We sell automation components from a catalogue to machine builders, laboratories and small shops. They need a pneumatic parallel gripper for the end of a pick-and-place robot, to hold machined parts of up to 2 kg. Many have only one free valve, so a single air line must close the jaws, and exhausting it must open them. No electrics inside. Customers fit their own fingers and switches, and rarely do any maintenance.

We plan 2,000 a year at a factory cost under €160. We have general machining, grinding, finishing and assembly, and the usual outside suppliers of castings, mouldings, pressings, profiles, springs, sintered parts and heat treatment.

| Need | Target or limit |
|---|---|
| Stroke | 11 mm per jaw |
| Grip at 6 bar | 207.6 N per jaw, anywhere in the stroke |
| Payload | 2 kg by friction of 0.2, safety of four |
| Supply | 2.5 to 8 bar, M5 port |
| Outside loads on a jaw | 171.5 N pull; 44 N sideways at its tip |
| Closing, opening | 100 ms, 200 ms, with 100 g fingers |
| Duty | 60 cycles a minute, 10 million cycles, no regreasing |
| Repeatability | 0.05 mm |
| Surroundings | indoors, −10 to 60 °C |
| Size, jaws open | 110 × 45 × 140 mm |
| Mass | 950 g |
| Fingers | two M6 per jaw along the travel, 14 mm apart, the upper 7 mm below the tip |
| Base mounting | two M6 and two 5 H7 on opposite diagonals of 46 × 26 mm |
| Wide sides | two M6, 40 mm apart, 57 mm above the base |
| One narrow side | two M6 at 49 mm and two 5 H7 at 40 mm above the base, each pair 26 mm apart |
| Switches | 4 mm round, and size 8 T-slot |

# The design

## What the grip has to carry

Two jaws at 207.6 N hold 2 × 207.6 × 0.2 / 4 = 20.8 N, or 2.1 kg, so the grip target covers the payload. The structure must take more, because customers may supply 8 bar. The grip also acts up to the higher finger thread, which tips the jaw in its guide.

One air line means a spring has to open the jaws. It works against the air all through the stroke, so the cylinder is sized with the spring in place.

## Fitting the cylinder into 45 mm

I choose a 32 mm bore and a 10 mm rod. The air pulls the rod down, since cranks reaching inward to the rod then close the jaws. At 6 bar that gives 0.6 × π/4 × (32² − 10²) = 435 N.

A 25 mm bore gives 247 N, and about 113 N per jaw through the same cranks. A 40 mm bore takes 62% more air for grip that nobody asks for, and leaves 2.5 mm of wall in the permitted width.

## From piston to jaws

The options at 6 bar, with 46 N of spring at mid stroke and 16 N of seal friction:

| Drive | Grip per jaw | Verdict |
|---|---|---|
| One pinion, 1:1 | (435 − 46 − 16) / 2 = 186 N | too weak |
| Wedge, 14.5 mm piston stroke, friction 0.1 | 186 × 1.08 = 201 N | too weak |
| Wedge, 17 mm stroke | 186 × 1.25 = 233 N | strong enough, but longer, with sloped faces to grind as matched pairs |
| Two bell cranks, 14.5 mm stroke | 229 N before joint friction | chosen |

The cranks pivot 20.7 mm from the centre and have 17.3 mm upper arms. Their ratio runs from 1.20 to 1.59. Where the ratio is lowest, the spring pushes 43 N, so (435 − 43 − 16) × 1.204 / 2 = 226 N. Joint friction should leave about 212 N, an estimate to be tested.

The arm leans about 19° either way, which moves the jaw by 17.3 × (sin 18.5° + sin 19.3°) = 11.2 mm. Play in the lever joints takes up to about 0.2 mm of that; 17 mm arms would leave only 10.8 mm. The arm's tip centre stays at least 0.8 mm above the jaw's underside, so it bears on the socket's flat wall. A 15.5 mm arm would reach only the underside.

Both forks share one 4 mm cross pin in the rod's slot. Each is 2.95 mm thick, so they lie side by side without offsetting the levers. At 8 bar, closed, a fork takes (580 − 57) / 2 / cos 27° = 293 N. The prong sees 293 × 3.7 / (2.95 × 2.97² / 6) = 250 MPa, so the lever is hardened steel.

## Jaws that don't tilt or stick

A plain slide is cheaper. But gripping at the lower finger thread, 15 mm above the lever tip, tips the jaw with 3.1 N m. Over a 34 mm slide, at a friction of 0.1, this costs 2 × 3.1 / 0.034 × 0.1 = 18 N, and 212 N falls to 194 N. A plain slide also needs play.

So each jaw runs on two rows of seven 4 mm balls. The races are gothic arches, and the balls are picked by gauge for a preload of 1 to 2 µm. The balls roll half the jaw's stroke, 5.6 mm, in a race with 6.0 mm free. Plates at the slide's ends keep them in.

At 8 bar a jaw should grip with 370 N at most. At the upper thread that gives 11.0 N m, and about 150 N upright on an end ball when the balls lie bunched, or 210 N at its 45° contacts. Rail and jaws therefore need hardened races.

The slide length and stroke set the finger posts 48 mm apart open and 25.6 mm closed. The inner plates then stay 0.6 mm apart. Slides 0.2 mm longer at their inner ends would leave 0.2 mm, and the plates' screw heads, up to 0.15 mm proud, could meet.

## Opening without air

The spring gives 35 N open and 57 N closed, at 1.53 N/mm. After standing, the seals may drag 24 N and the guides 3 N, which leaves 8 N. A stronger spring would take grip away, so I use low-friction lip seals and accept the margin.

A lost air supply opens the jaws too, and drops the part. That hazard stays open: the instructions must warn of it, and we must ask buyers how they guard the space below.

The spring needs 18.5 mm when closed. A cup under the piston takes one end. The base cap's foot takes the other, reaching down through the retaining ring.

## Landing and speed

A rubber bumper meets each end of the piston's travel. At the closed end the cup then lands on the cap's rim, so the jaws never strike each other.

A 1.5 mm drilling behind the air port limits the speed. It saves the customer a flow control for fingers up to 100 g. I estimate a landing below 1 m/s at 8 bar, to be tested.

## A body that is mostly profile

The switch slots and side channels run the full height, so an extrusion gives them without milling, which helps to stay under €160. The cylinder and rod seal end below z = 52 mm. The side threads at 57 mm can therefore run right through into the lever pocket.

The second M5 hole breathes the spring chamber through a filter. There are no cables or hoses inside. A ring magnet on the piston works the customer's switches.

| Piece | Material | Process |
|---|---|---|
| Body | aluminium 6063-T6 | extruded, milled, honed, anodised |
| Guide rail, jaws | stainless 420 | flat bar milled soft, hardened, ground |
| Levers | stainless 420 | investment cast, milled, hardened, ground |
| End plates | stainless 304 | stamped, countersunk |
| Piston rod | stainless 303 | turned, milled, ground at the seal |
| Piston, cup, cap | aluminium 6061-T6 | turned |
| Rod bush | phosphor bronze | turned |
| Guide ring | acetal | turned, slit |
| Bumpers | NBR | die-cut |
| Return spring | stainless 1.4310 spring wire | coiled, ends ground |

Pins, balls, seals, screws, magnet, filter and retaining ring are bought. The cross pin is a standard needle roller.

## Building and opening it up

1. Rod seal and bush go in from the base, and the rod with its cross pin from the top.
2. The piston unit follows from the base and is screwed to the rod. The rod's flats, between the pocket walls, take the torque.
3. The levers slide in from the ends until their forks take the cross pin. Their pivot pins are pressed through.
4. Spring, cap and retaining ring close the base.
5. The rail is built aside with jaws and balls, then lowered over the lever tips onto two dowels and held by four M4 screws.

For service, the retaining ring gives access to the spring and piston. The four screws release the whole guide.

## Check against the brief

| Target | Verdict |
|---|---|
| Stroke 11 mm | to be measured; nominally 11.2 mm, less up to about 0.2 mm of play in the lever joints, leaves 11.0 mm, with nothing to spare for tolerances on bumpers, cap and levers; the arms must grow, which costs grip, so the 212 N and the 0.6 mm between the inner plates must be worked out again |
| Grip 207.6 N | to be tested; about 212 N at the weakest point |
| Payload 2 kg | 2.1 kg at the target grip; to be tested with it |
| 2.5 to 8 bar, M5 | port met; at 2.5 bar about 73 N per jaw before joint friction; pressure to be tested |
| Opens when exhausted | to be tested; 8 N spare after standing |
| Pull 171.5 N, sideways 44 N | to be tested; they add about 12 N and 14 N upright per ball to the 150 N of full grip |
| 100 and 200 ms | to be tested |
| Duty, repeatability, temperature | to be tested |
| 110 × 45 × 140 mm | met, 97 × 40 × 123 mm |
| 950 g | met, 831 g |
| Finger, mounting and switch interfaces | sizes met: finger M6 14 mm apart, the upper 7 mm below the tip; base M6 and 5 H7 on diagonals of 46 × 26 mm; wide sides M6 40 mm apart at 57 mm; narrow side M6 at 49 mm and 5 H7 at 40 mm, 26 mm apart; slots for 4 mm round and size 8 switches; switching to be tested |
| €160 | not costed; the extrusion, cast levers, stamped plates and standard pins serve it; pieces, bought parts and assembly must be added up for 2,000 a year before release |

Trade-offs I accept:

- The retaining ring's groove leaves 1.0 mm of wall to the round switch slots.
- The rail's screw counterbores leave about 1 mm to the races.
- The guide has no wiper, so it suits clean work. Whether buyers' machined parts arrive free of chips and coolant is still to be asked; if not, the rail needs a wiper or cover.
- The lever joints leave slight backlash, which a grip takes up on one side.
- Fingers above 100 g need an outside flow control.

design.py (build123d, millimetres) builds the pieces and their assembly, and ends with product, the parts list, where each made piece names the folder of its shop programs. Its other words: bodies: what moves as one, the first standing still; joins: how the copies of a body hold; joints: a tree, each at 0 in the pose drawn; flexible: thin and springy; stops: copies that meet at the end of a range; loops: pins that close a linkage; springs: their two ends; order: each copy with the way it comes from, and how far; show: about six seconds of the product at work; stands: false if it is held, hung or bolted down; mounted: what a wall, door or bench holds; along: threaded on before the wire is fixed; part_of: the larger machine; yearly: how many are made in a year; spec: the ratings, loads, sizes and flows of such a product; drives: what moves each axis; tools: tool points with their payload.

FILE: design.py
"""Pneumatic parallel gripper, 32 mm bore, single-acting, normally open.

Air above the piston pulls the rod down. Its cross pin turns two bell cranks, whose tips push the
ball-guided jaws together. A spring under the piston opens them again."""
from math import asin, atan, cos, degrees, radians, sin, sqrt, tan

from build123d import *


# Threads and holes
PITCH = {3: 0.5, 4: 0.7, 5: 0.8, 6: 1.0}
RUN_OUT = 3  # pitches of drilled hole past a blind thread
REAM_ROOM = 0.6  # drilled past a reamer's end
DRILL_POINT = 140
MOUTH, PIN_MOUTH = 0.3, 0.15  # chamfers at the mouths of threads and reamed holes, and of pin holes that show
EDGE, RAIL_EDGE = 0.3, 0.2  # broken and rounded edges
LEAD = 0.5  # lead-in of seats and spigots
ROOT_R = 0.5  # hidden inside corners of hardened pieces

# Body: an extruded section with its sensor slots; the far slots mirror the near ones
BODY_L, BODY_W, BODY_H = 60, 40, 80
ROLL_OFF_L, ROLL_OFF = 4.5, 0.8  # the wide faces curve in toward the corners
SECTION_R, CORNER_R = 0.4, 0.8
CHANNEL_W, CHANNEL_DEPTH = 11, 6
T_MOUTH, T_LIP = 5.4, 2.2
T_W, T_DEPTH = 6.6, 5  # inside of the T-slot for a size 8 proximity switch
C_X, C_MOUTH, C_D, C_DEPTH = 12.1, 3.2, 4.2, 3.3  # C-slots for 4 mm round proximity switches
POCKET_W, POCKET_Z = 10.4, 52
POCKET_LEAD = 1  # the pocket's walls flare into the channel over this length, to lead the levers in
HEAD_ROOM_W, HEAD_ROOM_L = 12.2, 9.4  # its straight walls clock the rod by its flats, and keep the cross pin in

# Mounting faces: ISO metric M6 threads, and 5 H7 holes for ISO 8734 dowels
MOUNT_M, LOCATE_D = 6, 5
FACE_PITCH, FACE_Z = 40, 57
SIDE_PITCH, SIDE_Z, SIDE_LOCATE_Z = 26, 49, 40
MOUNT_DEPTH, LOCATE_DEPTH = 10, 5
BASE_X, BASE_Y = 23, 13  # threads on one diagonal, dowel holes on the other

# Air: ISO metric M5 ports on the far narrow face
PORT_M, PORT_DEPTH, PORT_Y, FILTER_L = 5, 6.5, 12, 5
PORT_Z, VENT_Z = 43, 11.8
AIRWAY_D, AIRWAY_DEPTH = 2.5, 22  # behind the vent
THROTTLE_D, THROTTLE_DEPTH = 1.5, 20  # behind the air port: a fixed throttle that limits the jaws' speed

# Cylinder
BORE_D, BORE_TOP, STROKE = 32, 43.5, 14.5  # H8, honed to Ra 0.2 before anodising
SEAT_D, SEAT_TOP, SEAT_LEAD = 33, 13.4, 30  # takes the cap; the piston seal's lip passes groove and vent free, and is then led in at 30 degrees
ENTRY_D = 34  # the cap's O-ring, 33.6 across in its gland, passes this mouth and the snap ring's groove untouched
CLIP_Z, CLIP_T, CLIP_W, CLIP_GAP, CLIP_GROOVE_D, CLIP_GROOVE_W = 2.5, 1.5, 2.3, 5, 35, 1.6  # flat-wire snap ring for bores, SB 34
SEAL_LEAD = (0.4, 1.1)  # 20 degrees to ISO 3601-2, where the cap's O-ring enters its seat and the rod its seal
SEAT_Z, SEAT_BLEND_R = CLIP_Z + CLIP_GROOVE_W + SEAL_LEAD[1], 1  # the lead-in runs into the seat on this radius
BUSH_D, BUSH_L, BUSH_PRESS, BUSH_BORE = 16, 4, 0.05, 10.04  # pressing closes the bore by 0.025
ROD_D, ROD_WAY_D = 10, 10.3
ROD_GLAND_D, ROD_GLAND_W = 14, 3.2
ROD_SEAL, ROD_SEAL_LIP = (ROD_D, ROD_GLAND_D, 2.8), 0.25  # pneumatic lip seal: bore, outside, height; each lip is bent in so far
PLAY, PRESS = 0.04, 0.03  # on the diameter: running or sliding fit, press fit
BUMPER_T, ROD_BUMPER_D, CAP_BUMPER_D = 1.5, 17, 31.4
CUSHION = BUMPER_T / 10  # the cap's bumper is squeezed so far before the cup lands on the cap's rim
ROD_BUMPER_BORE, CAP_BUMPER_BORE = 9.7, 26.6  # stretched 3% onto the rod and the cap's rim

# Piston, magnet and spring cup
PISTON_D, PISTON_H, PISTON_WEB = 31.7, 9.5, 6
PISTON_TOP = BORE_TOP - BUMPER_T
PISTON_Z = PISTON_TOP - PISTON_H
PISTON_GLAND_D, PISTON_GLAND_W, PISTON_LAND = 24, 3.5, 1.3
PISTON_SEAL, PISTON_SEAL_LIP = (PISTON_GLAND_D, BORE_D, 3.25), 0.4  # pneumatic lip seal, as for the rod
GUIDE_D, GUIDE_BORE, GUIDE_H, GUIDE_FLOAT = 31.9, 29, 3, 0.15
GUIDE_SLIT = 1.5  # the acetal grows 0.35 round the bore at 60 C
SPIGOT_L, SPIGOT_LAND = 4.8, 1.2  # the rod's end stands so deep in the piston; the land above its seal
STATIC_GLAND, STATIC_GLAND_W = 1.2, 2.1  # depth and width for a 1.5 mm cord
SPIGOT_SEAL, CAP_SEAL = (ROD_D, 1.5), (30, 1.5)
MAGNET_D, MAGNET_BORE, MAGNET_H, MAGNET_ROOM = 31, 27.2, 4, 4.2  # the screw's force passes the magnet by
CUP_D, CUP_FLOOR, CUP_FLANGE = 27, 1.2, 1.8
CUP_TOP = PISTON_TOP - PISTON_WEB
CUP_Z = PISTON_Z - MAGNET_ROOM - CUP_FLANGE
PISTON_M, PISTON_HOLE, PISTON_SCREW_L, ROD_THREAD_DEPTH = 5, 5.5, 12, 12  # 3 N m; the screw's flange clamps cup and piston against the rod's end

# Base cap: its foot reaches down through the retaining ring, to give the spring its length
CAP_D, CAP_Z, CAP_FLOOR = 32.92, 0.3, 1.5
CAP_SHOULDER = CLIP_Z + CLIP_T - CAP_Z
CAP_GLAND_Z = CAP_SHOULDER + 2.1
CAP_RIM_D, CAP_RIM_H = 27.4, BUMPER_T - CUSHION  # rim and foot have one diameter
CAP_H = CUP_Z - STROKE - CAP_RIM_H - CAP_Z

# Return spring: 1.53 N/mm, 35 N open and 57 N closed, at 380 and 620 MPa; 1.3 times safe against fatigue without peening.
# Closed it is 18.5 long, where EN 13906-1 asks 13.5 solid and 4.9 of gaps; it swells to 24.4 across, 24.7 at the top of its tolerance.
SPRING_WIRE, SPRING_D, SPRING_COILS, SPRING_FREE = 1.8, 24, 5.5, 56
SPRING_ROOM_D = 25
SPRING_Z = CAP_Z + CAP_FLOOR
SPRING_L = CUP_TOP - CUP_FLOOR - SPRING_Z

# Rail and ball guide
RAIL_L, RAIL_W, RAIL_H = 97, 40, 12
TRACK_W, TRACK_DEPTH = 17, 7
RACE_Y, RACE_Z = 8, 8.5  # the ball line, from the rail's underside
BALL_D, BALLS = 4, 7  # a row leaves 6.0 of the jaw's race free, and rolls 5.6 in it over the stroke
# Gothic-arch races: each ball bears at four points without play, and its gauge is picked for 0.001 to 0.002 of preload.
# Gripping at the upper finger hole at 8 bar, an end ball takes 210 N: 2400 MPa, from 30 to 60 degrees of a flank that ends at 70
RACE_R, CONTACT, LIP_R = 2.12, 45, 0.2
RACE_BACK, RACE_RISE = ((RACE_R - BALL_D / 2) * f(radians(CONTACT)) for f in (cos, sin))  # from the ball's centre to a flank's
RAIL_M, RAIL_SCREW_X, RAIL_SCREW_Y = 4, 26, 15
RAIL_HOLE, RAIL_CBORE_D, RAIL_CBORE_DEPTH = 4.5, 8, 4.2
RAIL_SCREW_L, RAIL_THREAD_DEPTH = 16, 10
WINDOW_L, WINDOW_W, WINDOW_R = 18.6, 11, 2.2  # for the levers
DOWEL_D, DOWEL_L, DOWEL_SUNK, DOWEL_HOLE, DOWEL_ROOM = 4, 10, 6, 4.05, 5

# Jaws
JAW_STROKE, JAW_GAP = 11, 48
JAW_W, SLIDE_H, SLIDE_GAP = 15, 8.5, 0.5
SLIDE_IN, SLIDE_OUT = 17, 17  # from the post's middle; the inner plates stay 0.6 apart when closed
POST_T, POST_H, POST_R = 12, 29, 0.5
FINGER_M, FINGER_PITCH, FINGER_DROP = 6, 14, 7  # ISO metric M6 threads for the fingers
SOCKET_W, SOCKET_DEPTH, SOCKET_R = 9.2, 6, 1.6
PLATE_T, PLATE_R, LOBE_R = 1.5, 0.5, 1.75
PLATE_M, PLATE_PITCH, PLATE_HOLE, PLATE_CSK = 3, 7.5, 3.6, 6  # the highest head of ISO 7046 stands 0.15 proud
PLATE_SCREW_L, PLATE_THREAD_DEPTH, PLATE_MOUTH = 6, 6, 0.4  # the mouth clears the root of the screw's cone
JAW_X = (JAW_GAP + POST_T) / 2
JAW_Z = BODY_H + RAIL_H - TRACK_DEPTH + SLIDE_GAP
JAW_H = SLIDE_H + POST_H
JAW_RACE_Z = BODY_H + RACE_Z - JAW_Z

# Lever pivots
PIVOT_X, PIVOT_Z, PIVOT_D = 20.7, 70, 5

# Levers and the rod's head
LEVER_T, HUB_R, BOSS_D, BOSS_L, BOSS_ROOT_R = 6, 5.5, 9, 10.2, 0.8
ARM_L, TIP_D, NECK_W, NECK_R, CROOK_R = 17.3, 7, 5, 2.2, 3.2  # the arm moves the jaw 11.2, of which play in the joints takes up to 0.2
TIP_PLAY = 0.1  # the tip is milled from both sides and not ground; the grip always holds it on one flank
FORK_L, FORK_W, FORK_T, FORK_STEP, FORK_ROOT, FORK_R = 24.8, 9.4, 2.95, 11, 20.2, 1
CROSS_PIN_D, CROSS_PIN_L, CROSS_PIN_Z, CROSS_HOLE = 4, 11.8, 74, 4.02  # a DIN 5402 needle roller, slid in
ROD_TOP, HEAD_D, HEAD_W, HEAD_H = 78.5, 15, 12, 9.2  # a cone of 45 degrees joins the head to the shank
ROD_SLOT_W, ROD_SLOT_DEPTH, ROD_SLOT_L, ROD_SLOT_FLARE = 6.2, 11, 10.4, 25  # beyond this length the cheeks flare by 25 degrees, to lead the forks in
ROD_Z = PISTON_TOP - SPIGOT_L
LEAN = degrees(asin(JAW_STROKE / 2 / ARM_L))  # of the upper arm, outward
RISE = degrees(atan((CROSS_PIN_Z - PIVOT_Z) / PIVOT_X))  # of the fork
SWING = RISE + degrees(atan((PIVOT_Z - CROSS_PIN_Z + STROKE) / PIVOT_X))
ARM_ANGLE = 90 - RISE + LEAN  # between the fork and the upper arm
TIP_X, TIP_Z = PIVOT_X + JAW_STROKE / 2, PIVOT_Z + ARM_L * cos(radians(LEAN))
SOCKET_X, SOCKET_L = TIP_X - JAW_X, TIP_D + TIP_PLAY

ON_FLOOR = (Align.CENTER, Align.CENTER, Align.MIN)
SIDES = (-1, 1)
BASE_THREADS = [(s * BASE_X, -s * BASE_Y) for s in SIDES]
BASE_LOCATORS = [(s * BASE_X, s * BASE_Y) for s in SIDES]
RAIL_SCREWS = [(i * RAIL_SCREW_X, j * RAIL_SCREW_Y) for i in SIDES for j in SIDES]
DOWELS = [(0, s * RAIL_SCREW_Y) for s in SIDES]
INLET, VENT = (-PORT_Y, PORT_Z), (PORT_Y, VENT_Z)
PORTS = [INLET, VENT]
RACES = [s * RACE_Y for s in SIDES]
FINGER_ZS = [JAW_H - FINGER_DROP - k * FINGER_PITCH for k in (0, 1)]


def point_length(d):
    return d / 2 / tan(radians(DRILL_POINT / 2))


def tap_drill(m):
    return m - PITCH[m]


def drilled_depth(m, depth):
    return depth + RUN_OUT * PITCH[m]


def turned(profile):
    """A solid of revolution about Z, from its (radius, z) corners."""
    with BuildPart() as part:
        with BuildSketch(Plane.XZ) as section:
            Polygon(*profile, align=None)
        revolve(section.sketch, Axis.Z)
    return part.part


def hole(d, depth, mouth=0.0):
    """What a drill leaves, along +Z from the face; depth is that of the full diameter."""
    lip = [(d / 2 + mouth, 0), (d / 2, mouth)] if mouth else [(d / 2, 0)]
    return turned([(0, 0), *lip, (d / 2, depth), (0, depth + point_length(d))])


def through_hole(d, length, mouth=MOUTH):
    r = d / 2
    return turned([(0, 0), (r + mouth, 0), (r, mouth), (r, length - mouth), (r + mouth, length), (0, length)])


def tapped_hole(m, depth, mouth=MOUTH):
    core, end = tap_drill(m), drilled_depth(m, depth)
    return turned([(0, 0), (m / 2 + mouth, 0), (m / 2, mouth), (m / 2, depth), (core / 2, depth), (core / 2, end), (0, end + point_length(core))])


def cut(tool, places, into):
    """Takes the tool out of the part in hand at each place, pointing along into."""
    add([Plane(origin=p, z_dir=into).location * tool for p in places], mode=Mode.SUBTRACT)


def body_section():
    """The extrusion: side channels with a T-slot in each floor, and two C-slots in each wide face."""
    x, y, floor = BODY_L / 2, BODY_W / 2, BODY_L / 2 - CHANNEL_DEPTH
    with BuildSketch() as quarter:
        with BuildLine():
            Polyline((x - ROLL_OFF_L, y), (0, y), (0, 0), (floor - T_DEPTH, 0), (floor - T_DEPTH, T_W / 2), (floor - T_LIP, T_W / 2), (floor - T_LIP, T_MOUTH / 2),
                     (floor, T_MOUTH / 2), (floor, CHANNEL_W / 2), (x, CHANNEL_W / 2), (x, y - ROLL_OFF))
            TangentArc((x - ROLL_OFF_L, y), (x, y - ROLL_OFF), tangent=(1, 0))
        make_face()
        fillet([v for v in quarter.vertices() if 0 < v.Y < CHANNEL_W and abs(v.X - floor + T_LIP) > 0.01], SECTION_R)
        fillet(quarter.vertices().sort_by_distance((x, y, 0))[0], CORNER_R)
        with Locations((C_X, y - C_DEPTH)):
            Circle(C_D / 2, mode=Mode.SUBTRACT)
            Rectangle(C_MOUTH, C_DEPTH, align=(Align.CENTER, Align.MIN), mode=Mode.SUBTRACT)
        fillet([v for v in quarter.vertices() if abs(v.Y - y) < 0.01 and abs(v.X - C_X) < C_D / 2], SECTION_R / 2)
        mirror(about=Plane.YZ)
        mirror(about=Plane.XZ)
    return quarter.sketch


def cylinder_profile():
    entry, seat, bore, bush, groove = ENTRY_D / 2, SEAT_D / 2, BORE_D / 2, BUSH_D / 2, CLIP_GROOVE_D / 2
    way, gland, gland_z = ROD_WAY_D / 2, ROD_GLAND_D / 2, BORE_TOP + BUSH_L
    return [(0, 0), (entry + LEAD, 0), (entry, LEAD), (entry, CLIP_Z), (groove, CLIP_Z), (groove, CLIP_Z + CLIP_GROOVE_W),
            (seat + SEAL_LEAD[0], CLIP_Z + CLIP_GROOVE_W), (seat, SEAT_Z), (seat, SEAT_TOP), (bore, SEAT_TOP + (seat - bore) / tan(radians(SEAT_LEAD))),
            (bore, BORE_TOP), (bush + EDGE, BORE_TOP), (bush, BORE_TOP + EDGE), (bush, gland_z),
            (gland + EDGE, gland_z), (gland, gland_z + EDGE), (gland, gland_z + ROD_GLAND_W), (way, gland_z + ROD_GLAND_W),
            (way, POCKET_Z - EDGE), (way + EDGE, POCKET_Z), (0, POCKET_Z)]


def pocket_wall():
    """One wall of the lever pocket, from channel to channel."""
    mouth = BODY_L / 2 - CHANNEL_DEPTH + SECTION_R
    return [(mouth, CHANNEL_W / 2), (mouth - POCKET_LEAD, POCKET_W / 2), (POCKET_LEAD - mouth, POCKET_W / 2), (-mouth, CHANNEL_W / 2)]


def make_body():
    x, y = BODY_L / 2, BODY_W / 2
    with BuildPart() as part:
        extrude(body_section(), BODY_H)
        add(turned(cylinder_profile()), mode=Mode.SUBTRACT)
        fillet([e for e in part.edges().filter_by(GeomType.CIRCLE) if abs(e.center().Z - SEAT_Z) < 0.01], SEAT_BLEND_R)
        # lever pocket, and the room for the rod's head with its lead-in
        with BuildSketch(Plane.XY.offset(POCKET_Z)):
            Polygon(*pocket_wall(), *[(-a, -b) for a, b in pocket_wall()], align=None)
            SlotCenterToCenter(HEAD_ROOM_L, HEAD_ROOM_W)
        extrude(amount=BODY_H - POCKET_Z, mode=Mode.SUBTRACT)
        with BuildSketch(Plane.XY.offset(BODY_H)):
            SlotCenterToCenter(HEAD_ROOM_L, HEAD_ROOM_W + 2 * LEAD)
        extrude(amount=-2 * LEAD, taper=45, mode=Mode.SUBTRACT)
        # wide faces: lever pivots and mounting threads, right through
        cut(through_hole(PIVOT_D - PRESS, BODY_W, PIN_MOUTH), [(s * PIVOT_X, -y, PIVOT_Z) for s in SIDES], (0, 1, 0))
        cut(through_hole(MOUNT_M, BODY_W), [(s * FACE_PITCH / 2, -y, FACE_Z) for s in SIDES], (0, 1, 0))
        # near narrow face: mounting threads and dowel holes
        cut(tapped_hole(MOUNT_M, MOUNT_DEPTH), [(-x, s * SIDE_PITCH / 2, SIDE_Z) for s in SIDES], (1, 0, 0))
        cut(hole(LOCATE_D, LOCATE_DEPTH + REAM_ROOM, PIN_MOUTH), [(-x, s * SIDE_PITCH / 2, SIDE_LOCATE_Z) for s in SIDES], (1, 0, 0))
        # far narrow face: air port and vent
        cut(tapped_hole(PORT_M, PORT_DEPTH), [(x, *p) for p in PORTS], (-1, 0, 0))
        cut(hole(THROTTLE_D, THROTTLE_DEPTH), [(x, *INLET)], (-1, 0, 0))
        cut(hole(AIRWAY_D, AIRWAY_DEPTH), [(x, *VENT)], (-1, 0, 0))
        # top: the rail's screws and dowels
        cut(tapped_hole(RAIL_M, RAIL_THREAD_DEPTH), [(*p, BODY_H) for p in RAIL_SCREWS], (0, 0, -1))
        cut(hole(DOWEL_D - PRESS, DOWEL_SUNK + REAM_ROOM, MOUTH), [(*p, BODY_H) for p in DOWELS], (0, 0, -1))
        # base: mounting threads and dowel holes
        cut(tapped_hole(MOUNT_M, MOUNT_DEPTH), [(*p, 0) for p in BASE_THREADS], (0, 0, 1))
        cut(hole(LOCATE_D, LOCATE_DEPTH + REAM_ROOM, PIN_MOUTH), [(*p, 0) for p in BASE_LOCATORS], (0, 0, 1))
    return part.part


def race_section(way):
    """Both gothic arches, about the ball line's height: their points lie outward (1) in the rail, and inward (-1) in the jaw."""
    with BuildSketch() as races:
        with Locations((RACE_Y - way * RACE_BACK, RACE_RISE)):
            Circle(RACE_R)
        with Locations((RACE_Y - way * RACE_BACK, -RACE_RISE)):
            Circle(RACE_R, mode=Mode.INTERSECT)
        mirror(about=Plane.YZ)
    return races.sketch


def race_lips(part, y, z):
    """The edges where the races at height z meet the walls at y."""
    return [e for e in part.edges().filter_by(Axis.X) if abs(abs(e.center().Y) - y) < 0.01 and abs(e.center().Z - z) < RACE_R]


def race_mouth():
    """The lead-in for the balls at a race's end."""
    r = BALL_D / 2 + MOUTH
    return turned([(0, 0), (r, 0), (0, r)])


def make_guide_rail():
    lip = TRACK_W / 2
    with BuildPart() as part:
        Box(RAIL_L, RAIL_W, RAIL_H, align=ON_FLOOR)
        fillet(part.edges(), RAIL_EDGE)
        with BuildSketch(Plane.YZ):
            with Locations((0, RAIL_H)):
                RectangleRounded(TRACK_W, 2 * TRACK_DEPTH, RAIL_EDGE)
                Polygon((-lip - RAIL_EDGE, 0), (-lip, -RAIL_EDGE), (lip, -RAIL_EDGE), (lip + RAIL_EDGE, 0), align=None)
            with Locations((0, RACE_Z)):
                add(race_section(1))
        extrude(amount=RAIL_L / 2, both=True, mode=Mode.SUBTRACT)
        fillet(race_lips(part, lip, RACE_Z), LIP_R)
        for s in SIDES:
            cut(race_mouth(), [(s * RAIL_L / 2, y, RACE_Z) for y in RACES], (-s, 0, 0))
        with BuildSketch():
            with Locations([(s * PIVOT_X, 0) for s in SIDES]):
                RectangleRounded(WINDOW_L, WINDOW_W, WINDOW_R)
        extrude(amount=RAIL_H - TRACK_DEPTH, mode=Mode.SUBTRACT)
        chamfer([e for wire in part.faces().sort_by(Axis.Z)[0].inner_wires() for e in wire.edges()], EDGE)
        with Locations([(*p, RAIL_H) for p in RAIL_SCREWS]):
            CounterBoreHole(RAIL_HOLE / 2, RAIL_CBORE_D / 2, RAIL_CBORE_DEPTH)
            CounterSinkHole(RAIL_HOLE / 2, RAIL_CBORE_D / 2 + PIN_MOUTH, counter_sink_angle=90)
        floor = RAIL_H - RAIL_CBORE_DEPTH
        fillet([e for e in part.edges().filter_by(GeomType.CIRCLE) if abs(e.center().Z - floor) < 0.01 and e.radius > RAIL_HOLE / 2 + ROOT_R], ROOT_R)
        cut(hole(DOWEL_HOLE, DOWEL_ROOM, MOUTH), [(*p, 0) for p in DOWELS], (0, 0, 1))
    return part.part


def jaw_outline(overrun=0):
    """Seen from the side: the post stands on the origin, and +X is outward."""
    t, inner, outer = POST_T / 2, -SLIDE_IN - overrun, SLIDE_OUT + overrun
    with BuildSketch(Plane.XZ) as side:
        Polygon((inner, 0), (outer, 0), (outer, SLIDE_H), (t, SLIDE_H), (t, JAW_H), (-t, JAW_H), (-t, SLIDE_H), (inner, SLIDE_H), align=None)
        fillet([v for v in side.vertices() if abs(v.X) < POST_T and v.Y < JAW_H], POST_R)
    return side.sketch


def make_jaw():
    with BuildPart() as part:
        extrude(jaw_outline(), JAW_W / 2, both=True)
        ends = part.faces().filter_by(Axis.X).sort_by(Axis.X)
        flanks = [e for f in part.faces().filter_by(Axis.Y) for e in f.edges() if e not in ends[0].edges() + ends[-1].edges()]
        fillet(flanks + part.faces().sort_by(Axis.Z)[-1].edges().filter_by(Axis.Y), EDGE)
        with BuildSketch(Plane.YZ):
            with Locations((0, JAW_RACE_Z)):
                add(race_section(-1))
        extrude(amount=SLIDE_IN + SLIDE_OUT, both=True, mode=Mode.SUBTRACT)
        fillet(race_lips(part, JAW_W / 2, JAW_RACE_Z), LIP_R)
        with BuildSketch():  # socket for the lever's tip
            with Locations((SOCKET_X, 0)):
                RectangleRounded(SOCKET_L, SOCKET_W, SOCKET_R)
        extrude(amount=SOCKET_DEPTH, mode=Mode.SUBTRACT)
        fillet(part.edges(Select.LAST).group_by(Axis.Z)[-1], ROOT_R)
        chamfer(part.faces().sort_by(Axis.Z)[0].inner_wires()[0].edges(), EDGE)
        cut(through_hole(FINGER_M, POST_T), [(-POST_T / 2, 0, z) for z in FINGER_ZS], (1, 0, 0))
        for x, way in ((-SLIDE_IN, 1), (SLIDE_OUT, -1)):
            cut(tapped_hole(PLATE_M, PLATE_THREAD_DEPTH, PLATE_MOUTH), [(x, s * PLATE_PITCH / 2, SLIDE_H / 2) for s in SIDES], (way, 0, 0))
            cut(race_mouth(), [(x, y, JAW_RACE_Z) for y in RACES], (way, 0, 0))
    return part.part


def plate_outline():
    """The slide's section, with a lobe in each race to keep the balls in."""
    with BuildSketch() as outline:
        RectangleRounded(JAW_W, SLIDE_H, PLATE_R)
        with Locations([(s * JAW_W / 2, JAW_RACE_Z - SLIDE_H / 2) for s in SIDES]):
            Circle(LOBE_R)
        fillet([v for v in outline.vertices() if abs(abs(v.Y - JAW_RACE_Z + SLIDE_H / 2) - LOBE_R) < 0.01], EDGE)
    return outline.sketch


def make_end_plate():
    with BuildPart() as part:
        extrude(plate_outline(), PLATE_T)
        with Locations([(s * PLATE_PITCH / 2, 0, PLATE_T) for s in SIDES]):
            CounterSinkHole(PLATE_HOLE / 2, PLATE_CSK / 2, counter_sink_angle=90)
    return part.part


def lever_outline(slot=True):
    """About the pivot: the fork points along -X, and the upper arm with its round tip stands on it."""
    neck = ARM_L - sqrt(TIP_D ** 2 - NECK_W ** 2) / 2
    with BuildSketch() as outline:
        Circle(HUB_R)
        Polygon((0, HUB_R), (-FORK_L, FORK_W / 2), (-FORK_L, -FORK_W / 2), (0, -HUB_R), align=None)
        with Locations(Rot(0, 0, 90 - ARM_ANGLE)):
            Polygon((HUB_R, 0), (NECK_W / 2, neck), (-NECK_W / 2, neck), (-HUB_R, 0), align=None)
            with Locations((0, ARM_L)):
                Circle(TIP_D / 2)
        tip = Vector(0, ARM_L).rotate(Axis.Z, 90 - ARM_ANGLE)
        fillet([v for v in outline.vertices() if abs((Vector(v) - tip).length - TIP_D / 2) < 0.01 and Vector(v).length < ARM_L - 1], NECK_R)
        fillet(outline.vertices().sort_by_distance((-HUB_R, HUB_R, 0))[0], CROOK_R)
        fillet(outline.vertices().group_by(Axis.X)[0], FORK_R)
        if slot:
            with Locations((-FORK_ROOT - FORK_L / 2, 0)):
                SlotCenterToCenter(FORK_L, CROSS_PIN_D + PLAY, mode=Mode.SUBTRACT)
            fillet([v for v in outline.vertices().group_by(Axis.X)[0] if abs(v.Y) < CROSS_PIN_D * 0.6], FORK_R / 2)
    return outline.sketch


def lever_body(outline, boss_length, fork_stock=0):
    """Z is the pivot. The fork is half as thick as the rest, so that the two forks lie side by side."""
    with BuildPart() as part:
        extrude(outline, LEVER_T / 2, both=True)
        Cylinder(BOSS_D / 2, boss_length)
        fillet([e for e in part.edges().filter_by(GeomType.CIRCLE) if abs(e.radius - BOSS_D / 2) < 0.01 and abs(e.center().Z) < LEVER_T / 2 + 0.01], BOSS_ROOT_R)
        with BuildSketch(Plane.XZ):
            with Locations((-FORK_STEP - fork_stock, LEVER_T / 2 - FORK_T - fork_stock)):
                RectangleRounded(FORK_L, LEVER_T, FORK_R, align=(Align.MAX, Align.MAX))
        extrude(amount=2 * HUB_R, both=True, mode=Mode.SUBTRACT)
    return part.part


def make_lever():
    with BuildPart() as part:
        add(lever_body(lever_outline(), BOSS_L))
        # lead-ins: the boss's rims for the pocket, and both faces of the fork's end for the rod's slot
        chamfer([e for e in part.edges().filter_by(GeomType.CIRCLE) if abs(abs(e.center().Z) - BOSS_L / 2) < 0.01], LEAD)
        with BuildSketch(Plane.XZ):
            with Locations([(-FORK_L, z) for z in (LEVER_T / 2, LEVER_T / 2 - FORK_T)]):
                RegularPolygon(LEAD, 4)
        extrude(amount=FORK_W, both=True, mode=Mode.SUBTRACT)
        cut(through_hole(PIVOT_D + PLAY, BOSS_L, EDGE), [(0, 0, -BOSS_L / 2)], (0, 0, 1))
    return part.part


def rod_profile():
    r, head, top = (ROD_D - PLAY) / 2, HEAD_D / 2, ROD_TOP - ROD_Z
    return [(r - SEAL_LEAD[0], 0), (r, SEAL_LEAD[1]), (r, top - HEAD_H - head + r), (head, top - HEAD_H), (head, top - LEAD), (head - LEAD, top)]


def slot_wall(reach):
    """One cheek of the rod's slot, run out to this reach on both sides."""
    x, y = ROD_SLOT_L / 2, ROD_SLOT_W / 2
    wide = y + (reach - x) * tan(radians(ROD_SLOT_FLARE))
    return [(reach, wide), (x, y), (-x, y), (-reach, wide)]


def make_piston_rod():
    top, pin_z = ROD_TOP - ROD_Z, CROSS_PIN_Z - ROD_Z
    with BuildPart() as part:
        add(turned([(0, 0), *rod_profile(), (0, top)]))
        Box(2 * HEAD_D, HEAD_W, top, align=ON_FLOOR, mode=Mode.INTERSECT)
        with BuildSketch(Plane.XY.offset(top)):
            Polygon(*slot_wall(HEAD_D / 2), *[(-a, -b) for a, b in slot_wall(HEAD_D / 2)], align=None)
        extrude(amount=-ROD_SLOT_DEPTH, mode=Mode.SUBTRACT)
        cut(hole(CROSS_HOLE, HEAD_W, MOUTH), [(0, -HEAD_W / 2, pin_z)], (0, 1, 0))
        cut(tapped_hole(PISTON_M, ROD_THREAD_DEPTH), [(0, 0, 0)], (0, 0, 1))
    return part.part


def piston_profiles():
    """Outside and inside, each from the bottom up."""
    r, step, gland = PISTON_D / 2, (GUIDE_BORE - PLAY) / 2, PISTON_GLAND_D / 2
    high = PISTON_H - PISTON_LAND
    low, web = high - PISTON_GLAND_W, PISTON_H - PISTON_WEB
    cup, screw, spigot, seal = CUP_D / 2, PISTON_HOLE / 2, ROD_D / 2, ROD_D / 2 + STATIC_GLAND
    outside = [(step - EDGE, 0), (step, EDGE), (step, GUIDE_H), (r, GUIDE_H), (r, low), (gland, low), (gland, high), (r, high), (r, PISTON_H - LEAD), (r - LEAD, PISTON_H)]
    floor, far = PISTON_H - SPIGOT_L, PISTON_H - SPIGOT_LAND
    near = far - STATIC_GLAND_W
    inside = [(cup + EDGE, 0), (cup, EDGE), (cup, web), (screw, web), (screw, floor), (spigot, floor), (spigot, near), (seal, near), (seal, far), (spigot, far),
              (spigot, PISTON_H - EDGE), (spigot + EDGE, PISTON_H)]
    return outside, inside


def cup_profiles():
    top, r, room = CUP_TOP - CUP_Z, (CUP_D - PLAY) / 2, SPRING_ROOM_D / 2
    outside = [(MAGNET_D / 2 - EDGE, 0), (MAGNET_D / 2, EDGE), (MAGNET_D / 2, CUP_FLANGE), (r, CUP_FLANGE), (r, top - LEAD), (r - LEAD, top)]
    inside = [(room + EDGE, 0), (room, EDGE), (room, top - CUP_FLOOR), (PISTON_HOLE / 2, top - CUP_FLOOR), (PISTON_HOLE / 2, top)]
    return outside, inside


def cap_profiles():
    r, gland, rim, room, top = CAP_D / 2, SEAT_D / 2 - STATIC_GLAND, CAP_RIM_D / 2, SPRING_ROOM_D / 2, CAP_H + CAP_RIM_H
    outside = [(rim - LEAD, 0), (rim, LEAD), (rim, CAP_SHOULDER), (r - EDGE, CAP_SHOULDER), (r, CAP_SHOULDER + EDGE),
               (r, CAP_GLAND_Z), (gland, CAP_GLAND_Z), (gland, CAP_GLAND_Z + STATIC_GLAND_W), (r, CAP_GLAND_Z + STATIC_GLAND_W),
               (r, CAP_H - EDGE), (r - EDGE, CAP_H), (rim, CAP_H), (rim, top - EDGE), (rim - EDGE, top)]
    inside = [(0, 0), (0, CAP_FLOOR), (room, CAP_FLOOR), (room, top - EDGE), (room + EDGE, top)]
    return outside, inside


def sleeve_profiles(d, bore, length, lead):
    r, i = d / 2, bore / 2
    return [(r - lead, 0), (r, lead), (r, length - lead), (r - lead, length)], [(i + lead, 0), (i, lead), (i, length - lead), (i + lead, length)]


def bush_profiles():
    return sleeve_profiles(BUSH_D + BUSH_PRESS, BUSH_BORE, BUSH_L, EDGE)


def guide_ring_profiles():
    return sleeve_profiles(GUIDE_D, GUIDE_BORE, GUIDE_H - GUIDE_FLOAT, EDGE)


def hollow(outside, inside):
    return turned(outside + inside[::-1])


def make_piston():
    return hollow(*piston_profiles())


def make_spring_cup():
    return hollow(*cup_profiles())


def make_base_cap():
    return hollow(*cap_profiles())


def make_rod_bush():
    return hollow(*bush_profiles())


def make_guide_ring():
    with BuildPart() as part:
        add(hollow(*guide_ring_profiles()))
        Box(GUIDE_D, GUIDE_SLIT, 2 * GUIDE_H, align=(Align.MAX, Align.CENTER, Align.CENTER), mode=Mode.SUBTRACT)
    return part.part


def ring(d, bore, height):
    with BuildPart() as part:
        with BuildSketch():
            Circle(d / 2)
            Circle(bore / 2, mode=Mode.SUBTRACT)
        extrude(amount=height)
    return part.part


def make_rod_bumper():
    return ring(ROD_BUMPER_D, ROD_BUMPER_BORE, BUMPER_T)


def make_cap_bumper():
    return ring(CAP_BUMPER_D, CAP_BUMPER_BORE, BUMPER_T)


def make_return_spring():
    return ring(SPRING_D, SPRING_D - 2 * SPRING_WIRE, SPRING_L)


# Bought parts

def make_magnet():
    return hollow(*sleeve_profiles(MAGNET_D, MAGNET_BORE, MAGNET_H, EDGE))


def make_o_ring(bore, cord):
    with BuildPart() as part:
        Torus((bore + cord) / 2, cord / 2)
    return part.part


def make_lip_seal(size, lip):
    """A U-section as sold, with its heel on z = 0; the air gets between its thin lips and spreads them."""
    bore, d, h = size
    mid, w = (bore + d) / 4, (d - bore) / 4
    wall = [(0.9 * w, 0), (w + lip, 0.9 * h), (w, h), (0.75 * w, h), (0.35 * w, 0.4 * h)]
    return turned([(mid + a, z) for a, z in wall] + [(mid - a, z) for a, z in wall[::-1]])


def make_ball():
    with BuildPart() as part:
        Sphere(BALL_D / 2)
    return part.part


def make_pin(d, length, lead, angle):
    r, end = d / 2, d / 2 - lead * tan(radians(angle))
    return turned([(0, 0), (end, 0), (r, lead), (r, length - lead), (end, length), (0, length)])


def make_piston_screw():
    """DIN 6921 M5: flange 11.8 x 1, 8 across the flats, head 5.4 high."""
    r, flange = PISTON_M / 2, 5.9
    with BuildPart() as part:
        with BuildSketch():
            RegularPolygon(4, 6, major_radius=False)
        extrude(amount=5.4)
        add(turned([(0, -PISTON_SCREW_L), (r - 0.6, -PISTON_SCREW_L), (r, 0.6 - PISTON_SCREW_L), (r, 0), (flange, 0), (flange, 1), (3.5, 2), (0, 2)]))
    return part.part


def make_socket_screw(m, length, head_d, key):
    """ISO 4762."""
    r, tip = m / 2, 0.12 * m
    with BuildPart() as part:
        add(turned([(0, -length), (r - tip, -length), (r, tip - length), (r, 0), (head_d / 2, 0), (head_d / 2, m - 0.2), (head_d / 2 - 0.2, m), (0, m)]))
        with BuildSketch(Plane.XY.offset(m)):
            RegularPolygon(key / 2, 6, major_radius=False, rotation=15)
        extrude(amount=-0.55 * m, mode=Mode.SUBTRACT)
        with Locations((0, 0, m)):
            Cone(0, 0.6 * key, 0.6 * key, align=(Align.CENTER, Align.CENTER, Align.MAX), mode=Mode.SUBTRACT)
    return part.part


def make_plate_screw():
    """ISO 7046 M3, cross recess H1; the origin is on top of the head."""
    r, head, recess = PLATE_M / 2, 2.75, 1.6
    with BuildPart() as part:
        add(turned([(0, -PLATE_SCREW_L), (r - 0.3, -PLATE_SCREW_L), (r, 0.3 - PLATE_SCREW_L), (r, r - PLATE_CSK / 2), (head, head - PLATE_CSK / 2), (head, 0), (0, 0)]))
        for plane in (Plane.XZ, Plane.YZ):
            with BuildSketch(plane):
                Polygon((-recess, 0), (-0.5, -1.8), (0.5, -1.8), (recess, 0), align=None)
            extrude(amount=0.35, both=True, mode=Mode.SUBTRACT)
        with BuildSketch():
            RegularPolygon(1.15, 4)
        extrude(amount=-1.6, taper=18, mode=Mode.SUBTRACT)
    return part.part


def make_retaining_ring():
    """SB 34, as it sits in its groove; its gap closes by 3.2 to pass the mouth."""
    with BuildPart() as part:
        add(ring(CLIP_GROOVE_D, CLIP_GROOVE_D - 2 * CLIP_W, CLIP_T))
        Box(CLIP_GROOVE_D, CLIP_GAP, CLIP_T, align=(Align.MIN, Align.CENTER, Align.MIN), mode=Mode.SUBTRACT)
    return part.part


def make_vent_filter():
    """Headless M5 plug with a hexagon socket and a sintered insert; its pores are drawn as one bore."""
    r = PORT_M / 2
    with BuildPart() as part:
        add(turned([(1, -FILTER_L), (r - LEAD, -FILTER_L), (r, LEAD - FILTER_L), (r, -EDGE), (r - EDGE, 0), (1, 0)]))
        with BuildSketch():
            RegularPolygon(1.25, 6, major_radius=False)
        extrude(amount=-2, mode=Mode.SUBTRACT)
    return part.part


# Places; side 1 is the right one, and the left one is the same turned half round
def half(side):
    return Rot(0, 0, 0 if side > 0 else 180)


def plate_place(side, end):
    x = JAW_X + (SLIDE_OUT if end > 0 else -SLIDE_IN)
    return half(side) * Plane(origin=(x, 0, JAW_Z + SLIDE_H / 2), x_dir=(0, end, 0), z_dir=(end, 0, 0)).location


def along_y(x, z, length):
    return Location((x, length / 2, z), (90, 0, 0))

# The loose balls are spread evenly and travel with their jaw
BALL_GAP = (SLIDE_IN + SLIDE_OUT - BALLS * BALL_D) / (BALLS + 1)
FIRST_BALL_X, BALL_PITCH = JAW_X - SLIDE_IN + BALL_GAP + BALL_D / 2, BALL_D + BALL_GAP
BALL_PLACES = [Pos(side * (FIRST_BALL_X + k * BALL_PITCH), row * RACE_Y, BODY_H + RACE_Z) for side in SIDES for k in range(BALLS) for row in SIDES]
PLATE_PLACES = [plate_place(side, end) for side in SIDES for end in SIDES]

if __name__ == "__main__":
    jaw, lever, plate, ball = make_jaw(), make_lever(), make_end_plate(), make_ball()
    plate_screw, rail_screw = make_plate_screw(), make_socket_screw(RAIL_M, RAIL_SCREW_L, 7, 3)
    pivot_pin, dowel = make_pin(PIVOT_D, BODY_W, 0.8, 15), make_pin(DOWEL_D, DOWEL_L, 0.4, 45)
    assembly = Compound(children=[
        Location((0, 0, 0)) * make_body(),  # Body-1
        Location((0, 0, BODY_H)) * make_guide_rail(),  # Guide rail-1
        *[half(s) * Pos(JAW_X, 0, JAW_Z) * jaw for s in SIDES],  # Jaw
        *[place * plate for place in PLATE_PLACES],  # End plate
        *[place * Pos(s * PLATE_PITCH / 2, 0, PLATE_T) * plate_screw for place in PLATE_PLACES for s in SIDES],  # Plate screw
        *[place * ball for place in BALL_PLACES],  # Ball
        *[Pos(*p, BODY_H + RAIL_H - RAIL_CBORE_DEPTH) * rail_screw for p in RAIL_SCREWS],  # Rail screw
        *[Pos(*p, BODY_H - DOWEL_SUNK) * dowel for p in DOWELS],  # Rail dowel
        *[half(s) * Pos(PIVOT_X, 0, PIVOT_Z) * Rot(90, 0, 0) * Rot(0, 0, -RISE) * lever for s in SIDES],  # Lever
        *[along_y(s * PIVOT_X, PIVOT_Z, BODY_W) * pivot_pin for s in SIDES],  # Pivot pin
        Location((0, 0, ROD_Z)) * make_piston_rod(),  # Piston rod-1
        along_y(0, CROSS_PIN_Z, CROSS_PIN_L) * make_pin(CROSS_PIN_D, CROSS_PIN_L, 0.3, 45),  # Cross pin-1
        Location((0, 0, BORE_TOP)) * make_rod_bush(),  # Rod bush-1
        Location((0, 0, BORE_TOP + BUSH_L + ROD_GLAND_W), (180, 0, 0)) * make_lip_seal(ROD_SEAL, ROD_SEAL_LIP),  # Rod seal-1
        Location((0, 0, PISTON_TOP)) * make_rod_bumper(),  # Rod bumper-1
        Location((0, 0, PISTON_Z)) * make_piston(),  # Piston-1
        Location((0, 0, PISTON_TOP - PISTON_LAND - PISTON_GLAND_W)) * make_lip_seal(PISTON_SEAL, PISTON_SEAL_LIP),  # Piston seal-1
        Location((0, 0, PISTON_TOP - SPIGOT_LAND - STATIC_GLAND_W / 2)) * make_o_ring(*SPIGOT_SEAL),  # Spigot seal-1
        Location((0, 0, PISTON_Z)) * make_guide_ring(),  # Guide ring-1
        Location((0, 0, CUP_Z + CUP_FLANGE)) * make_magnet(),  # Magnet-1
        Location((0, 0, CUP_Z)) * make_spring_cup(),  # Spring cup-1
        Location((0, 0, CUP_TOP - CUP_FLOOR), (180, 0, 0)) * make_piston_screw(),  # Piston screw-1
        Location((0, 0, SPRING_Z)) * make_return_spring(),  # Return spring-1
        Location((0, 0, CAP_Z)) * make_base_cap(),  # Base cap-1
        Location((0, 0, CAP_Z + CAP_GLAND_Z + STATIC_GLAND_W / 2)) * make_o_ring(*CAP_SEAL),  # Cap seal-1
        Location((0, 0, CAP_Z + CAP_H)) * make_cap_bumper(),  # Cap bumper-1
        Location((0, 0, CLIP_Z)) * make_retaining_ring(),  # Retaining ring-1
        Location((BODY_L / 2, PORT_Y, VENT_Z), (0, 90, 0)) * make_vent_filter(),  # Vent filter-1
    ])


def copies(name, first, last):
    return [f"{name}-{k}" for k in range(first, last + 1)]


def put(names, way, travel):
    return {"put": names if isinstance(names, list) else [names], "from": list(way), "travel": travel}


def o_ring(size):
    return {"bought": "ORING {:g}x{:g}".format(*size), "material": "rubber NBR", "finish": "black rubber"}


def lip_seal(kind, size):
    return {"bought": "low-friction pneumatic {} lip seal {:g} x {:g} x {:g}, NBR 75 Shore A, greased".format(kind, *size), "material": "rubber NBR", "finish": "black rubber"}


def jaw_steps(n, side):
    """The jaw goes into the rail with its inner plate on, on a 0.5 feeler strip that holds it at the races' height.
    The greased balls follow in pairs from two loading tubes, and the first pair centres it; then the strip is drawn, and the outer plate goes on."""
    out, inward, first = (side, 0, 0), (-side, 0, 0), 2 * BALLS * (n - 1) + 1
    return [{"group": f"jaw {n}", "steps": [{"put": [f"Jaw-{n}"]}, put(f"End plate-{2 * n - 1}", inward, 10), put(copies("Plate screw", 4 * n - 3, 4 * n - 2), inward, 12)]},
            put(f"@jaw {n}", out, 45),
            *[put(copies("Ball", first + 2 * k, first + 2 * k + 1), out, 42) for k in range(BALLS)],
            put(f"End plate-{2 * n}", out, 10), put(copies("Plate screw", 4 * n - 1, 4 * n), out, 12)]


UP, DOWN = (0, 0, 1), (0, 0, -1)
HANDS = [("left", 1, -1), ("right", 2, 1)]
JAW_TRAVEL = ARM_L * (sin(radians(LEAN)) + sin(radians(SWING - LEAN)))
STEEL, ALUMINIUM = "stainless steel", "aluminium"

# Supply: compressed air, 2.5 to 8 bar, from a 3/2 valve to the M5 port; there are no electrics inside.
# Exhausting the valve, as an emergency stop does, lets the spring open the jaws.
# At 6 bar: 435 N on the piston's 726 mm2, less 35 to 57 N of spring and 16 N of seal friction, times 1.20 to 1.59 through the levers,
# shared by two jaws. With friction of 0.1 at pivot, fork and tip, and 2 N of drag in each guide, a jaw grips with 212 N at the least,
# 215 N at mid stroke and 263 N shut, for a rating of 207.6 N. At 8 bar, 370 N at most.
# Exhausted, the lips relax: they drag 8 N, up to 24 N after standing, and the guides 3 N, against the spring's 35 N at the least.
# Bore, rod, seals, spring, pins, forks, tips and races are greased for life with lithium soap grease, NLGI 2, that suits NBR.
product = {
    "name": "Pneumatic parallel gripper, size 32, single-acting, normally open",
    "yearly": 2000,
    "pieces": {
        "Body": {"folder": "body", "material": "aluminium 6063-T6", "finish": ALUMINIUM},
        "Guide rail": {"folder": "guide_rail", "material": "stainless steel 420", "finish": STEEL},
        "Jaw": {"folder": "jaw", "material": "stainless steel 420", "finish": STEEL},
        "End plate": {"folder": "end_plate", "material": "stainless steel 304", "finish": STEEL},
        "Lever": {"folder": "lever", "material": "stainless steel 420", "finish": STEEL},
        "Piston rod": {"folder": "piston_rod", "material": "stainless steel 303", "finish": STEEL,
                       "threads": [{"male": False, "d": PISTON_M, "pitch": PITCH[PISTON_M], "from": [0, 0, 0], "to": [0, 0, ROD_THREAD_DEPTH]}]},
        "Piston": {"folder": "piston", "material": "aluminium 6061-T6", "finish": ALUMINIUM},
        "Spring cup": {"folder": "spring_cup", "material": "aluminium 6061-T6", "finish": ALUMINIUM},
        "Base cap": {"folder": "base_cap", "material": "aluminium 6061-T6", "finish": ALUMINIUM},
        "Rod bush": {"folder": "rod_bush", "material": "phosphor bronze", "finish": "bronze"},
        "Guide ring": {"folder": "guide_ring", "material": "acetal (POM)", "finish": "white plastic"},
        "Rod bumper": {"folder": "rod_bumper", "material": "rubber NBR", "finish": "black rubber"},
        "Cap bumper": {"folder": "cap_bumper", "material": "rubber NBR", "finish": "black rubber"},
        "Return spring": {"folder": "return_spring", "material": "stainless steel 304", "finish": STEEL},  # spring-hard wire, EN 10270-3 1.4310 HS, 1800 MPa
        "Magnet": {"bought": f"ring magnet {MAGNET_D} x {MAGNET_BORE} x {MAGNET_H}, plastic-bonded ferrite, axial", "material": "ferrite", "finish": "dark grey plastic", "grams": 2.5},
        "Piston seal": lip_seal("piston", PISTON_SEAL),
        "Rod seal": lip_seal("rod", ROD_SEAL),
        "Spigot seal": o_ring(SPIGOT_SEAL),
        "Cap seal": o_ring(CAP_SEAL),
        "Ball": {"bought": f"ISO3290 ball {BALL_D} G10, stainless 440C, sorted in gauges of 0.001 from -0.009 to +0.009, one gauge a jaw",
                 "material": "stainless steel 420", "finish": STEEL},
        "Pivot pin": {"bought": f"ISO8734 {PIVOT_D}x{BODY_W} hardened dowel pin, stainless C1", "material": "stainless steel 420", "finish": STEEL},
        "Cross pin": {"bought": f"DIN5402 needle roller {CROSS_PIN_D}x{CROSS_PIN_L} G2, hardened", "material": "bearing steel 100Cr6", "finish": STEEL},
        "Rail dowel": {"bought": f"ISO2338 {DOWEL_D}x{DOWEL_L}", "finish": STEEL},
        "Rail screw": {"bought": f"ISO4762 M{RAIL_M}x{RAIL_SCREW_L}", "finish": STEEL},  # A2, with a locking patch
        "Piston screw": {"bought": f"DIN6921 M{PISTON_M}x{PISTON_SCREW_L} hexagon flange screw, A2, with locking patch", "material": "stainless steel 304", "finish": STEEL,
                         "threads": [{"male": True, "d": PISTON_M, "pitch": PITCH[PISTON_M], "from": [0, 0, 0], "to": [0, 0, -PISTON_SCREW_L]}]},
        "Plate screw": {"bought": f"ISO7046 M{PLATE_M}x{PLATE_SCREW_L} countersunk screw, cross recess, A2, with locking patch", "material": "stainless steel 304", "finish": STEEL,
                        "threads": [{"male": True, "d": PLATE_M, "pitch": PITCH[PLATE_M], "from": [0, 0, -PLATE_T], "to": [0, 0, -PLATE_SCREW_L]}]},
        "Retaining ring": {"bought": f"SB {ENTRY_D} flat-wire internal retaining ring (circlip), {CLIP_W} x {CLIP_T}", "material": "spring steel", "finish": "blackened steel", "flexible": True},
        "Vent filter": {"bought": "flush vent filter plug M5, sintered bronze insert, with locking patch", "material": "brass", "finish": "brass", "grams": 0.5,
                        "threads": [{"male": True, "d": PORT_M, "pitch": PITCH[PORT_M], "from": [0, 0, 0], "to": [0, 0, -FILTER_L]}]},
    },
    "bodies": {
        "frame": ["Body-1", "Guide rail-1"],
        "piston": ["Piston-1", "Piston rod-1", "Cross pin-1", "Rod bumper-1", "Piston seal-1", "Spigot seal-1", "Guide ring-1", "Magnet-1", "Spring cup-1", "Piston screw-1"],
        **{f"{hand} lever": [f"Lever-{n}"] for hand, n, side in HANDS},
        **{f"{hand} jaw": [f"Jaw-{n}", *copies("End plate", 2 * n - 1, 2 * n), *copies("Plate screw", 4 * n - 3, 4 * n),
                           *copies("Ball", 2 * BALLS * (n - 1) + 1, 2 * BALLS * n)] for hand, n, side in HANDS},
    },
    "joins": [
        ["Rod bush-1", "Body-1", "press"],
        *[[pin, "Body-1", "press"] for pin in copies("Pivot pin", 1, 2) + copies("Rail dowel", 1, 2)],
        ["Rod bumper-1", "Piston rod-1", "press"],  # stretched on
        ["Cap bumper-1", "Base cap-1", "press"],  # stretched on
        ["Retaining ring-1", "Body-1", "snap"],
    ],
    "joints": [
        {"name": "piston", "type": "slide", "on": "frame", "moves": "piston", "at": [0, 0, BORE_TOP + BUSH_L / 2], "axis": list(DOWN), "range": [0, STROKE]},
        *[{"name": f"{hand} lever", "type": "hinge", "on": "frame", "moves": f"{hand} lever", "at": [side * PIVOT_X, 0, PIVOT_Z], "axis": [0, -side, 0],
           "range": [0, round(SWING, 2)]} for hand, n, side in HANDS],
        *[{"name": f"{hand} jaw", "type": "slide", "on": "frame", "moves": f"{hand} jaw", "at": [side * JAW_X, 0, BODY_H + RACE_Z], "axis": [-side, 0, 0],
           "range": [0, round(JAW_TRAVEL, 2)]} for hand, n, side in HANDS],
    ],
    "loops": [
        *[{"type": "slot", "between": [f"{hand} lever", "piston"], "at": [0, 0, CROSS_PIN_Z], "axis": [0, 1, 0],
           "along": [-side * cos(radians(RISE)), 0, sin(radians(RISE))]} for hand, n, side in HANDS],
        *[{"type": "slot", "between": [f"{hand} jaw", f"{hand} lever"], "at": [side * TIP_X, 0, TIP_Z], "axis": [0, 1, 0], "along": list(UP)} for hand, n, side in HANDS],
    ],
    "stops": [
        {"joint": "piston", "at": 0, "between": ["Rod bumper-1", "Rod bush-1"]},
        {"joint": "piston", "at": STROKE, "between": ["Spring cup-1", "Base cap-1"]},
    ],
    "springs": [{"copy": "Return spring-1", "from": ["frame", [0, 0, SPRING_Z]], "to": ["piston", [0, 0, SPRING_Z + SPRING_L]]}],
    "drives": [{"joint": "piston", "by": ["Body-1", "Piston-1"], "rated": 435, "peak": 580, "speed": 190}],
    "tools": [{"on": "Jaw-2", "at": [JAW_GAP / 2, 0, JAW_Z + sum(FINGER_ZS) / 2], "payload_kg": 2}],  # held by friction of 0.2 with a safety of four, between both jaws
    "order": [
        {"put": ["Body-1"]},
        put("Rod seal-1", DOWN, 55),
        put("Rod bush-1", DOWN, 52),
        {"group": "rod", "steps": [{"put": ["Piston rod-1"]}, put("Cross pin-1", (0, -1, 0), 16)]},
        put("@rod", UP, 50),
        put("Rod bumper-1", DOWN, 48),
        {"group": "piston", "steps": [{"put": ["Piston-1"]}, put("Piston seal-1", UP, 10), put("Spigot seal-1", UP, 10), put("Guide ring-1", DOWN, 8),
                                      put("Magnet-1", DOWN, 8), put("Spring cup-1", DOWN, 12)]},
        put("@piston", DOWN, 46),  # through a thin fitting sleeve that keeps the lip off the groove's edge
        put("Piston screw-1", DOWN, 50),  # the rod's flats take the torque, and keep its slot in line with the pocket
        *[put(f"Lever-{n}", (side * cos(radians(RISE)), 0, -sin(radians(RISE))), 42) for hand, n, side in HANDS],
        put(copies("Pivot pin", 1, 2), (0, -1, 0), 45),
        put("Return spring-1", DOWN, 40),
        {"group": "cap", "steps": [{"put": ["Base cap-1"]}, put("Cap seal-1", UP, 10), put("Cap bumper-1", UP, 6)]},
        put("@cap", DOWN, 18),  # its O-ring is greased; the cap's upper land centres it before the ring meets the lead-in
        put("Retaining ring-1", DOWN, 8),
        put(copies("Rail dowel", 1, 2), UP, 12),
        {"group": "guide", "steps": [{"put": ["Guide rail-1"]}, *jaw_steps(1, -1), *jaw_steps(2, 1)]},
        put("@guide", UP, 20),
        put(copies("Rail screw", 1, 4), UP, 25),
        put("Vent filter-1", (1, 0, 0), 10),
    ],
    "show": [
        {"move": {"piston": STROKE}, "seconds": 1.2},
        {"move": {"piston": STROKE}, "seconds": 0.6},
        {"move": {"piston": 0}, "seconds": 1.8},
        {"move": {"piston": STROKE}, "seconds": 0.6},
        {"move": {"piston": STROKE}, "seconds": 0.5},
        {"move": {"piston": 0}, "seconds": 1.3},
    ],
    "stands": False,
    "mounted": ["Body-1"],
    "part_of": "pick-and-place robot",
    "spec": {
        "size": [RAIL_L, RAIL_W, JAW_Z + JAW_H],
        "grams": 831,
        "mates": [["Body-1", "M5"], ["Body-1", "M6"], ["Jaw-1", "M6"]],
        "work": [{"drive": "piston", "by": "fluid", "out": "right jaw", "travel": JAW_STROKE, "newtons": 415.2, "rated": 435}],  # 207.6 N at each jaw, summed on one
        "loads": [
            {"in": "Body-1", "bar": 8},
            *[{"on": f"Jaw-{n}", "newtons": 370, "way": [side, 0, 0], "at": [side * JAW_GAP / 2, 0, JAW_Z + FINGER_ZS[1]]} for hand, n, side in HANDS],
            {"on": "Jaw-2", "newtons": 171.5, "way": list(UP), "at": [JAW_X, 0, JAW_Z + JAW_H]},
            {"on": "Jaw-1", "newtons": 44, "way": [0, 1, 0], "at": [-JAW_X, 0, JAW_Z + JAW_H]},  # 1.5 N m about the guide
        ],
        "flows": [{"of": "air", "bar": 8, "in": [BODY_L / 2 - 1, -PORT_Y, PORT_Z], "out": [0, (BORE_D + ROD_BUMPER_D) / 4, BORE_TOP - BUMPER_T / 2], "bore": 1.5},
                  {"of": "air", "bar": 0, "in": [0, 0, SPRING_Z + 3], "out": [BODY_L / 2 - 1, PORT_Y, VENT_Z], "bore": 1}],
    },
}
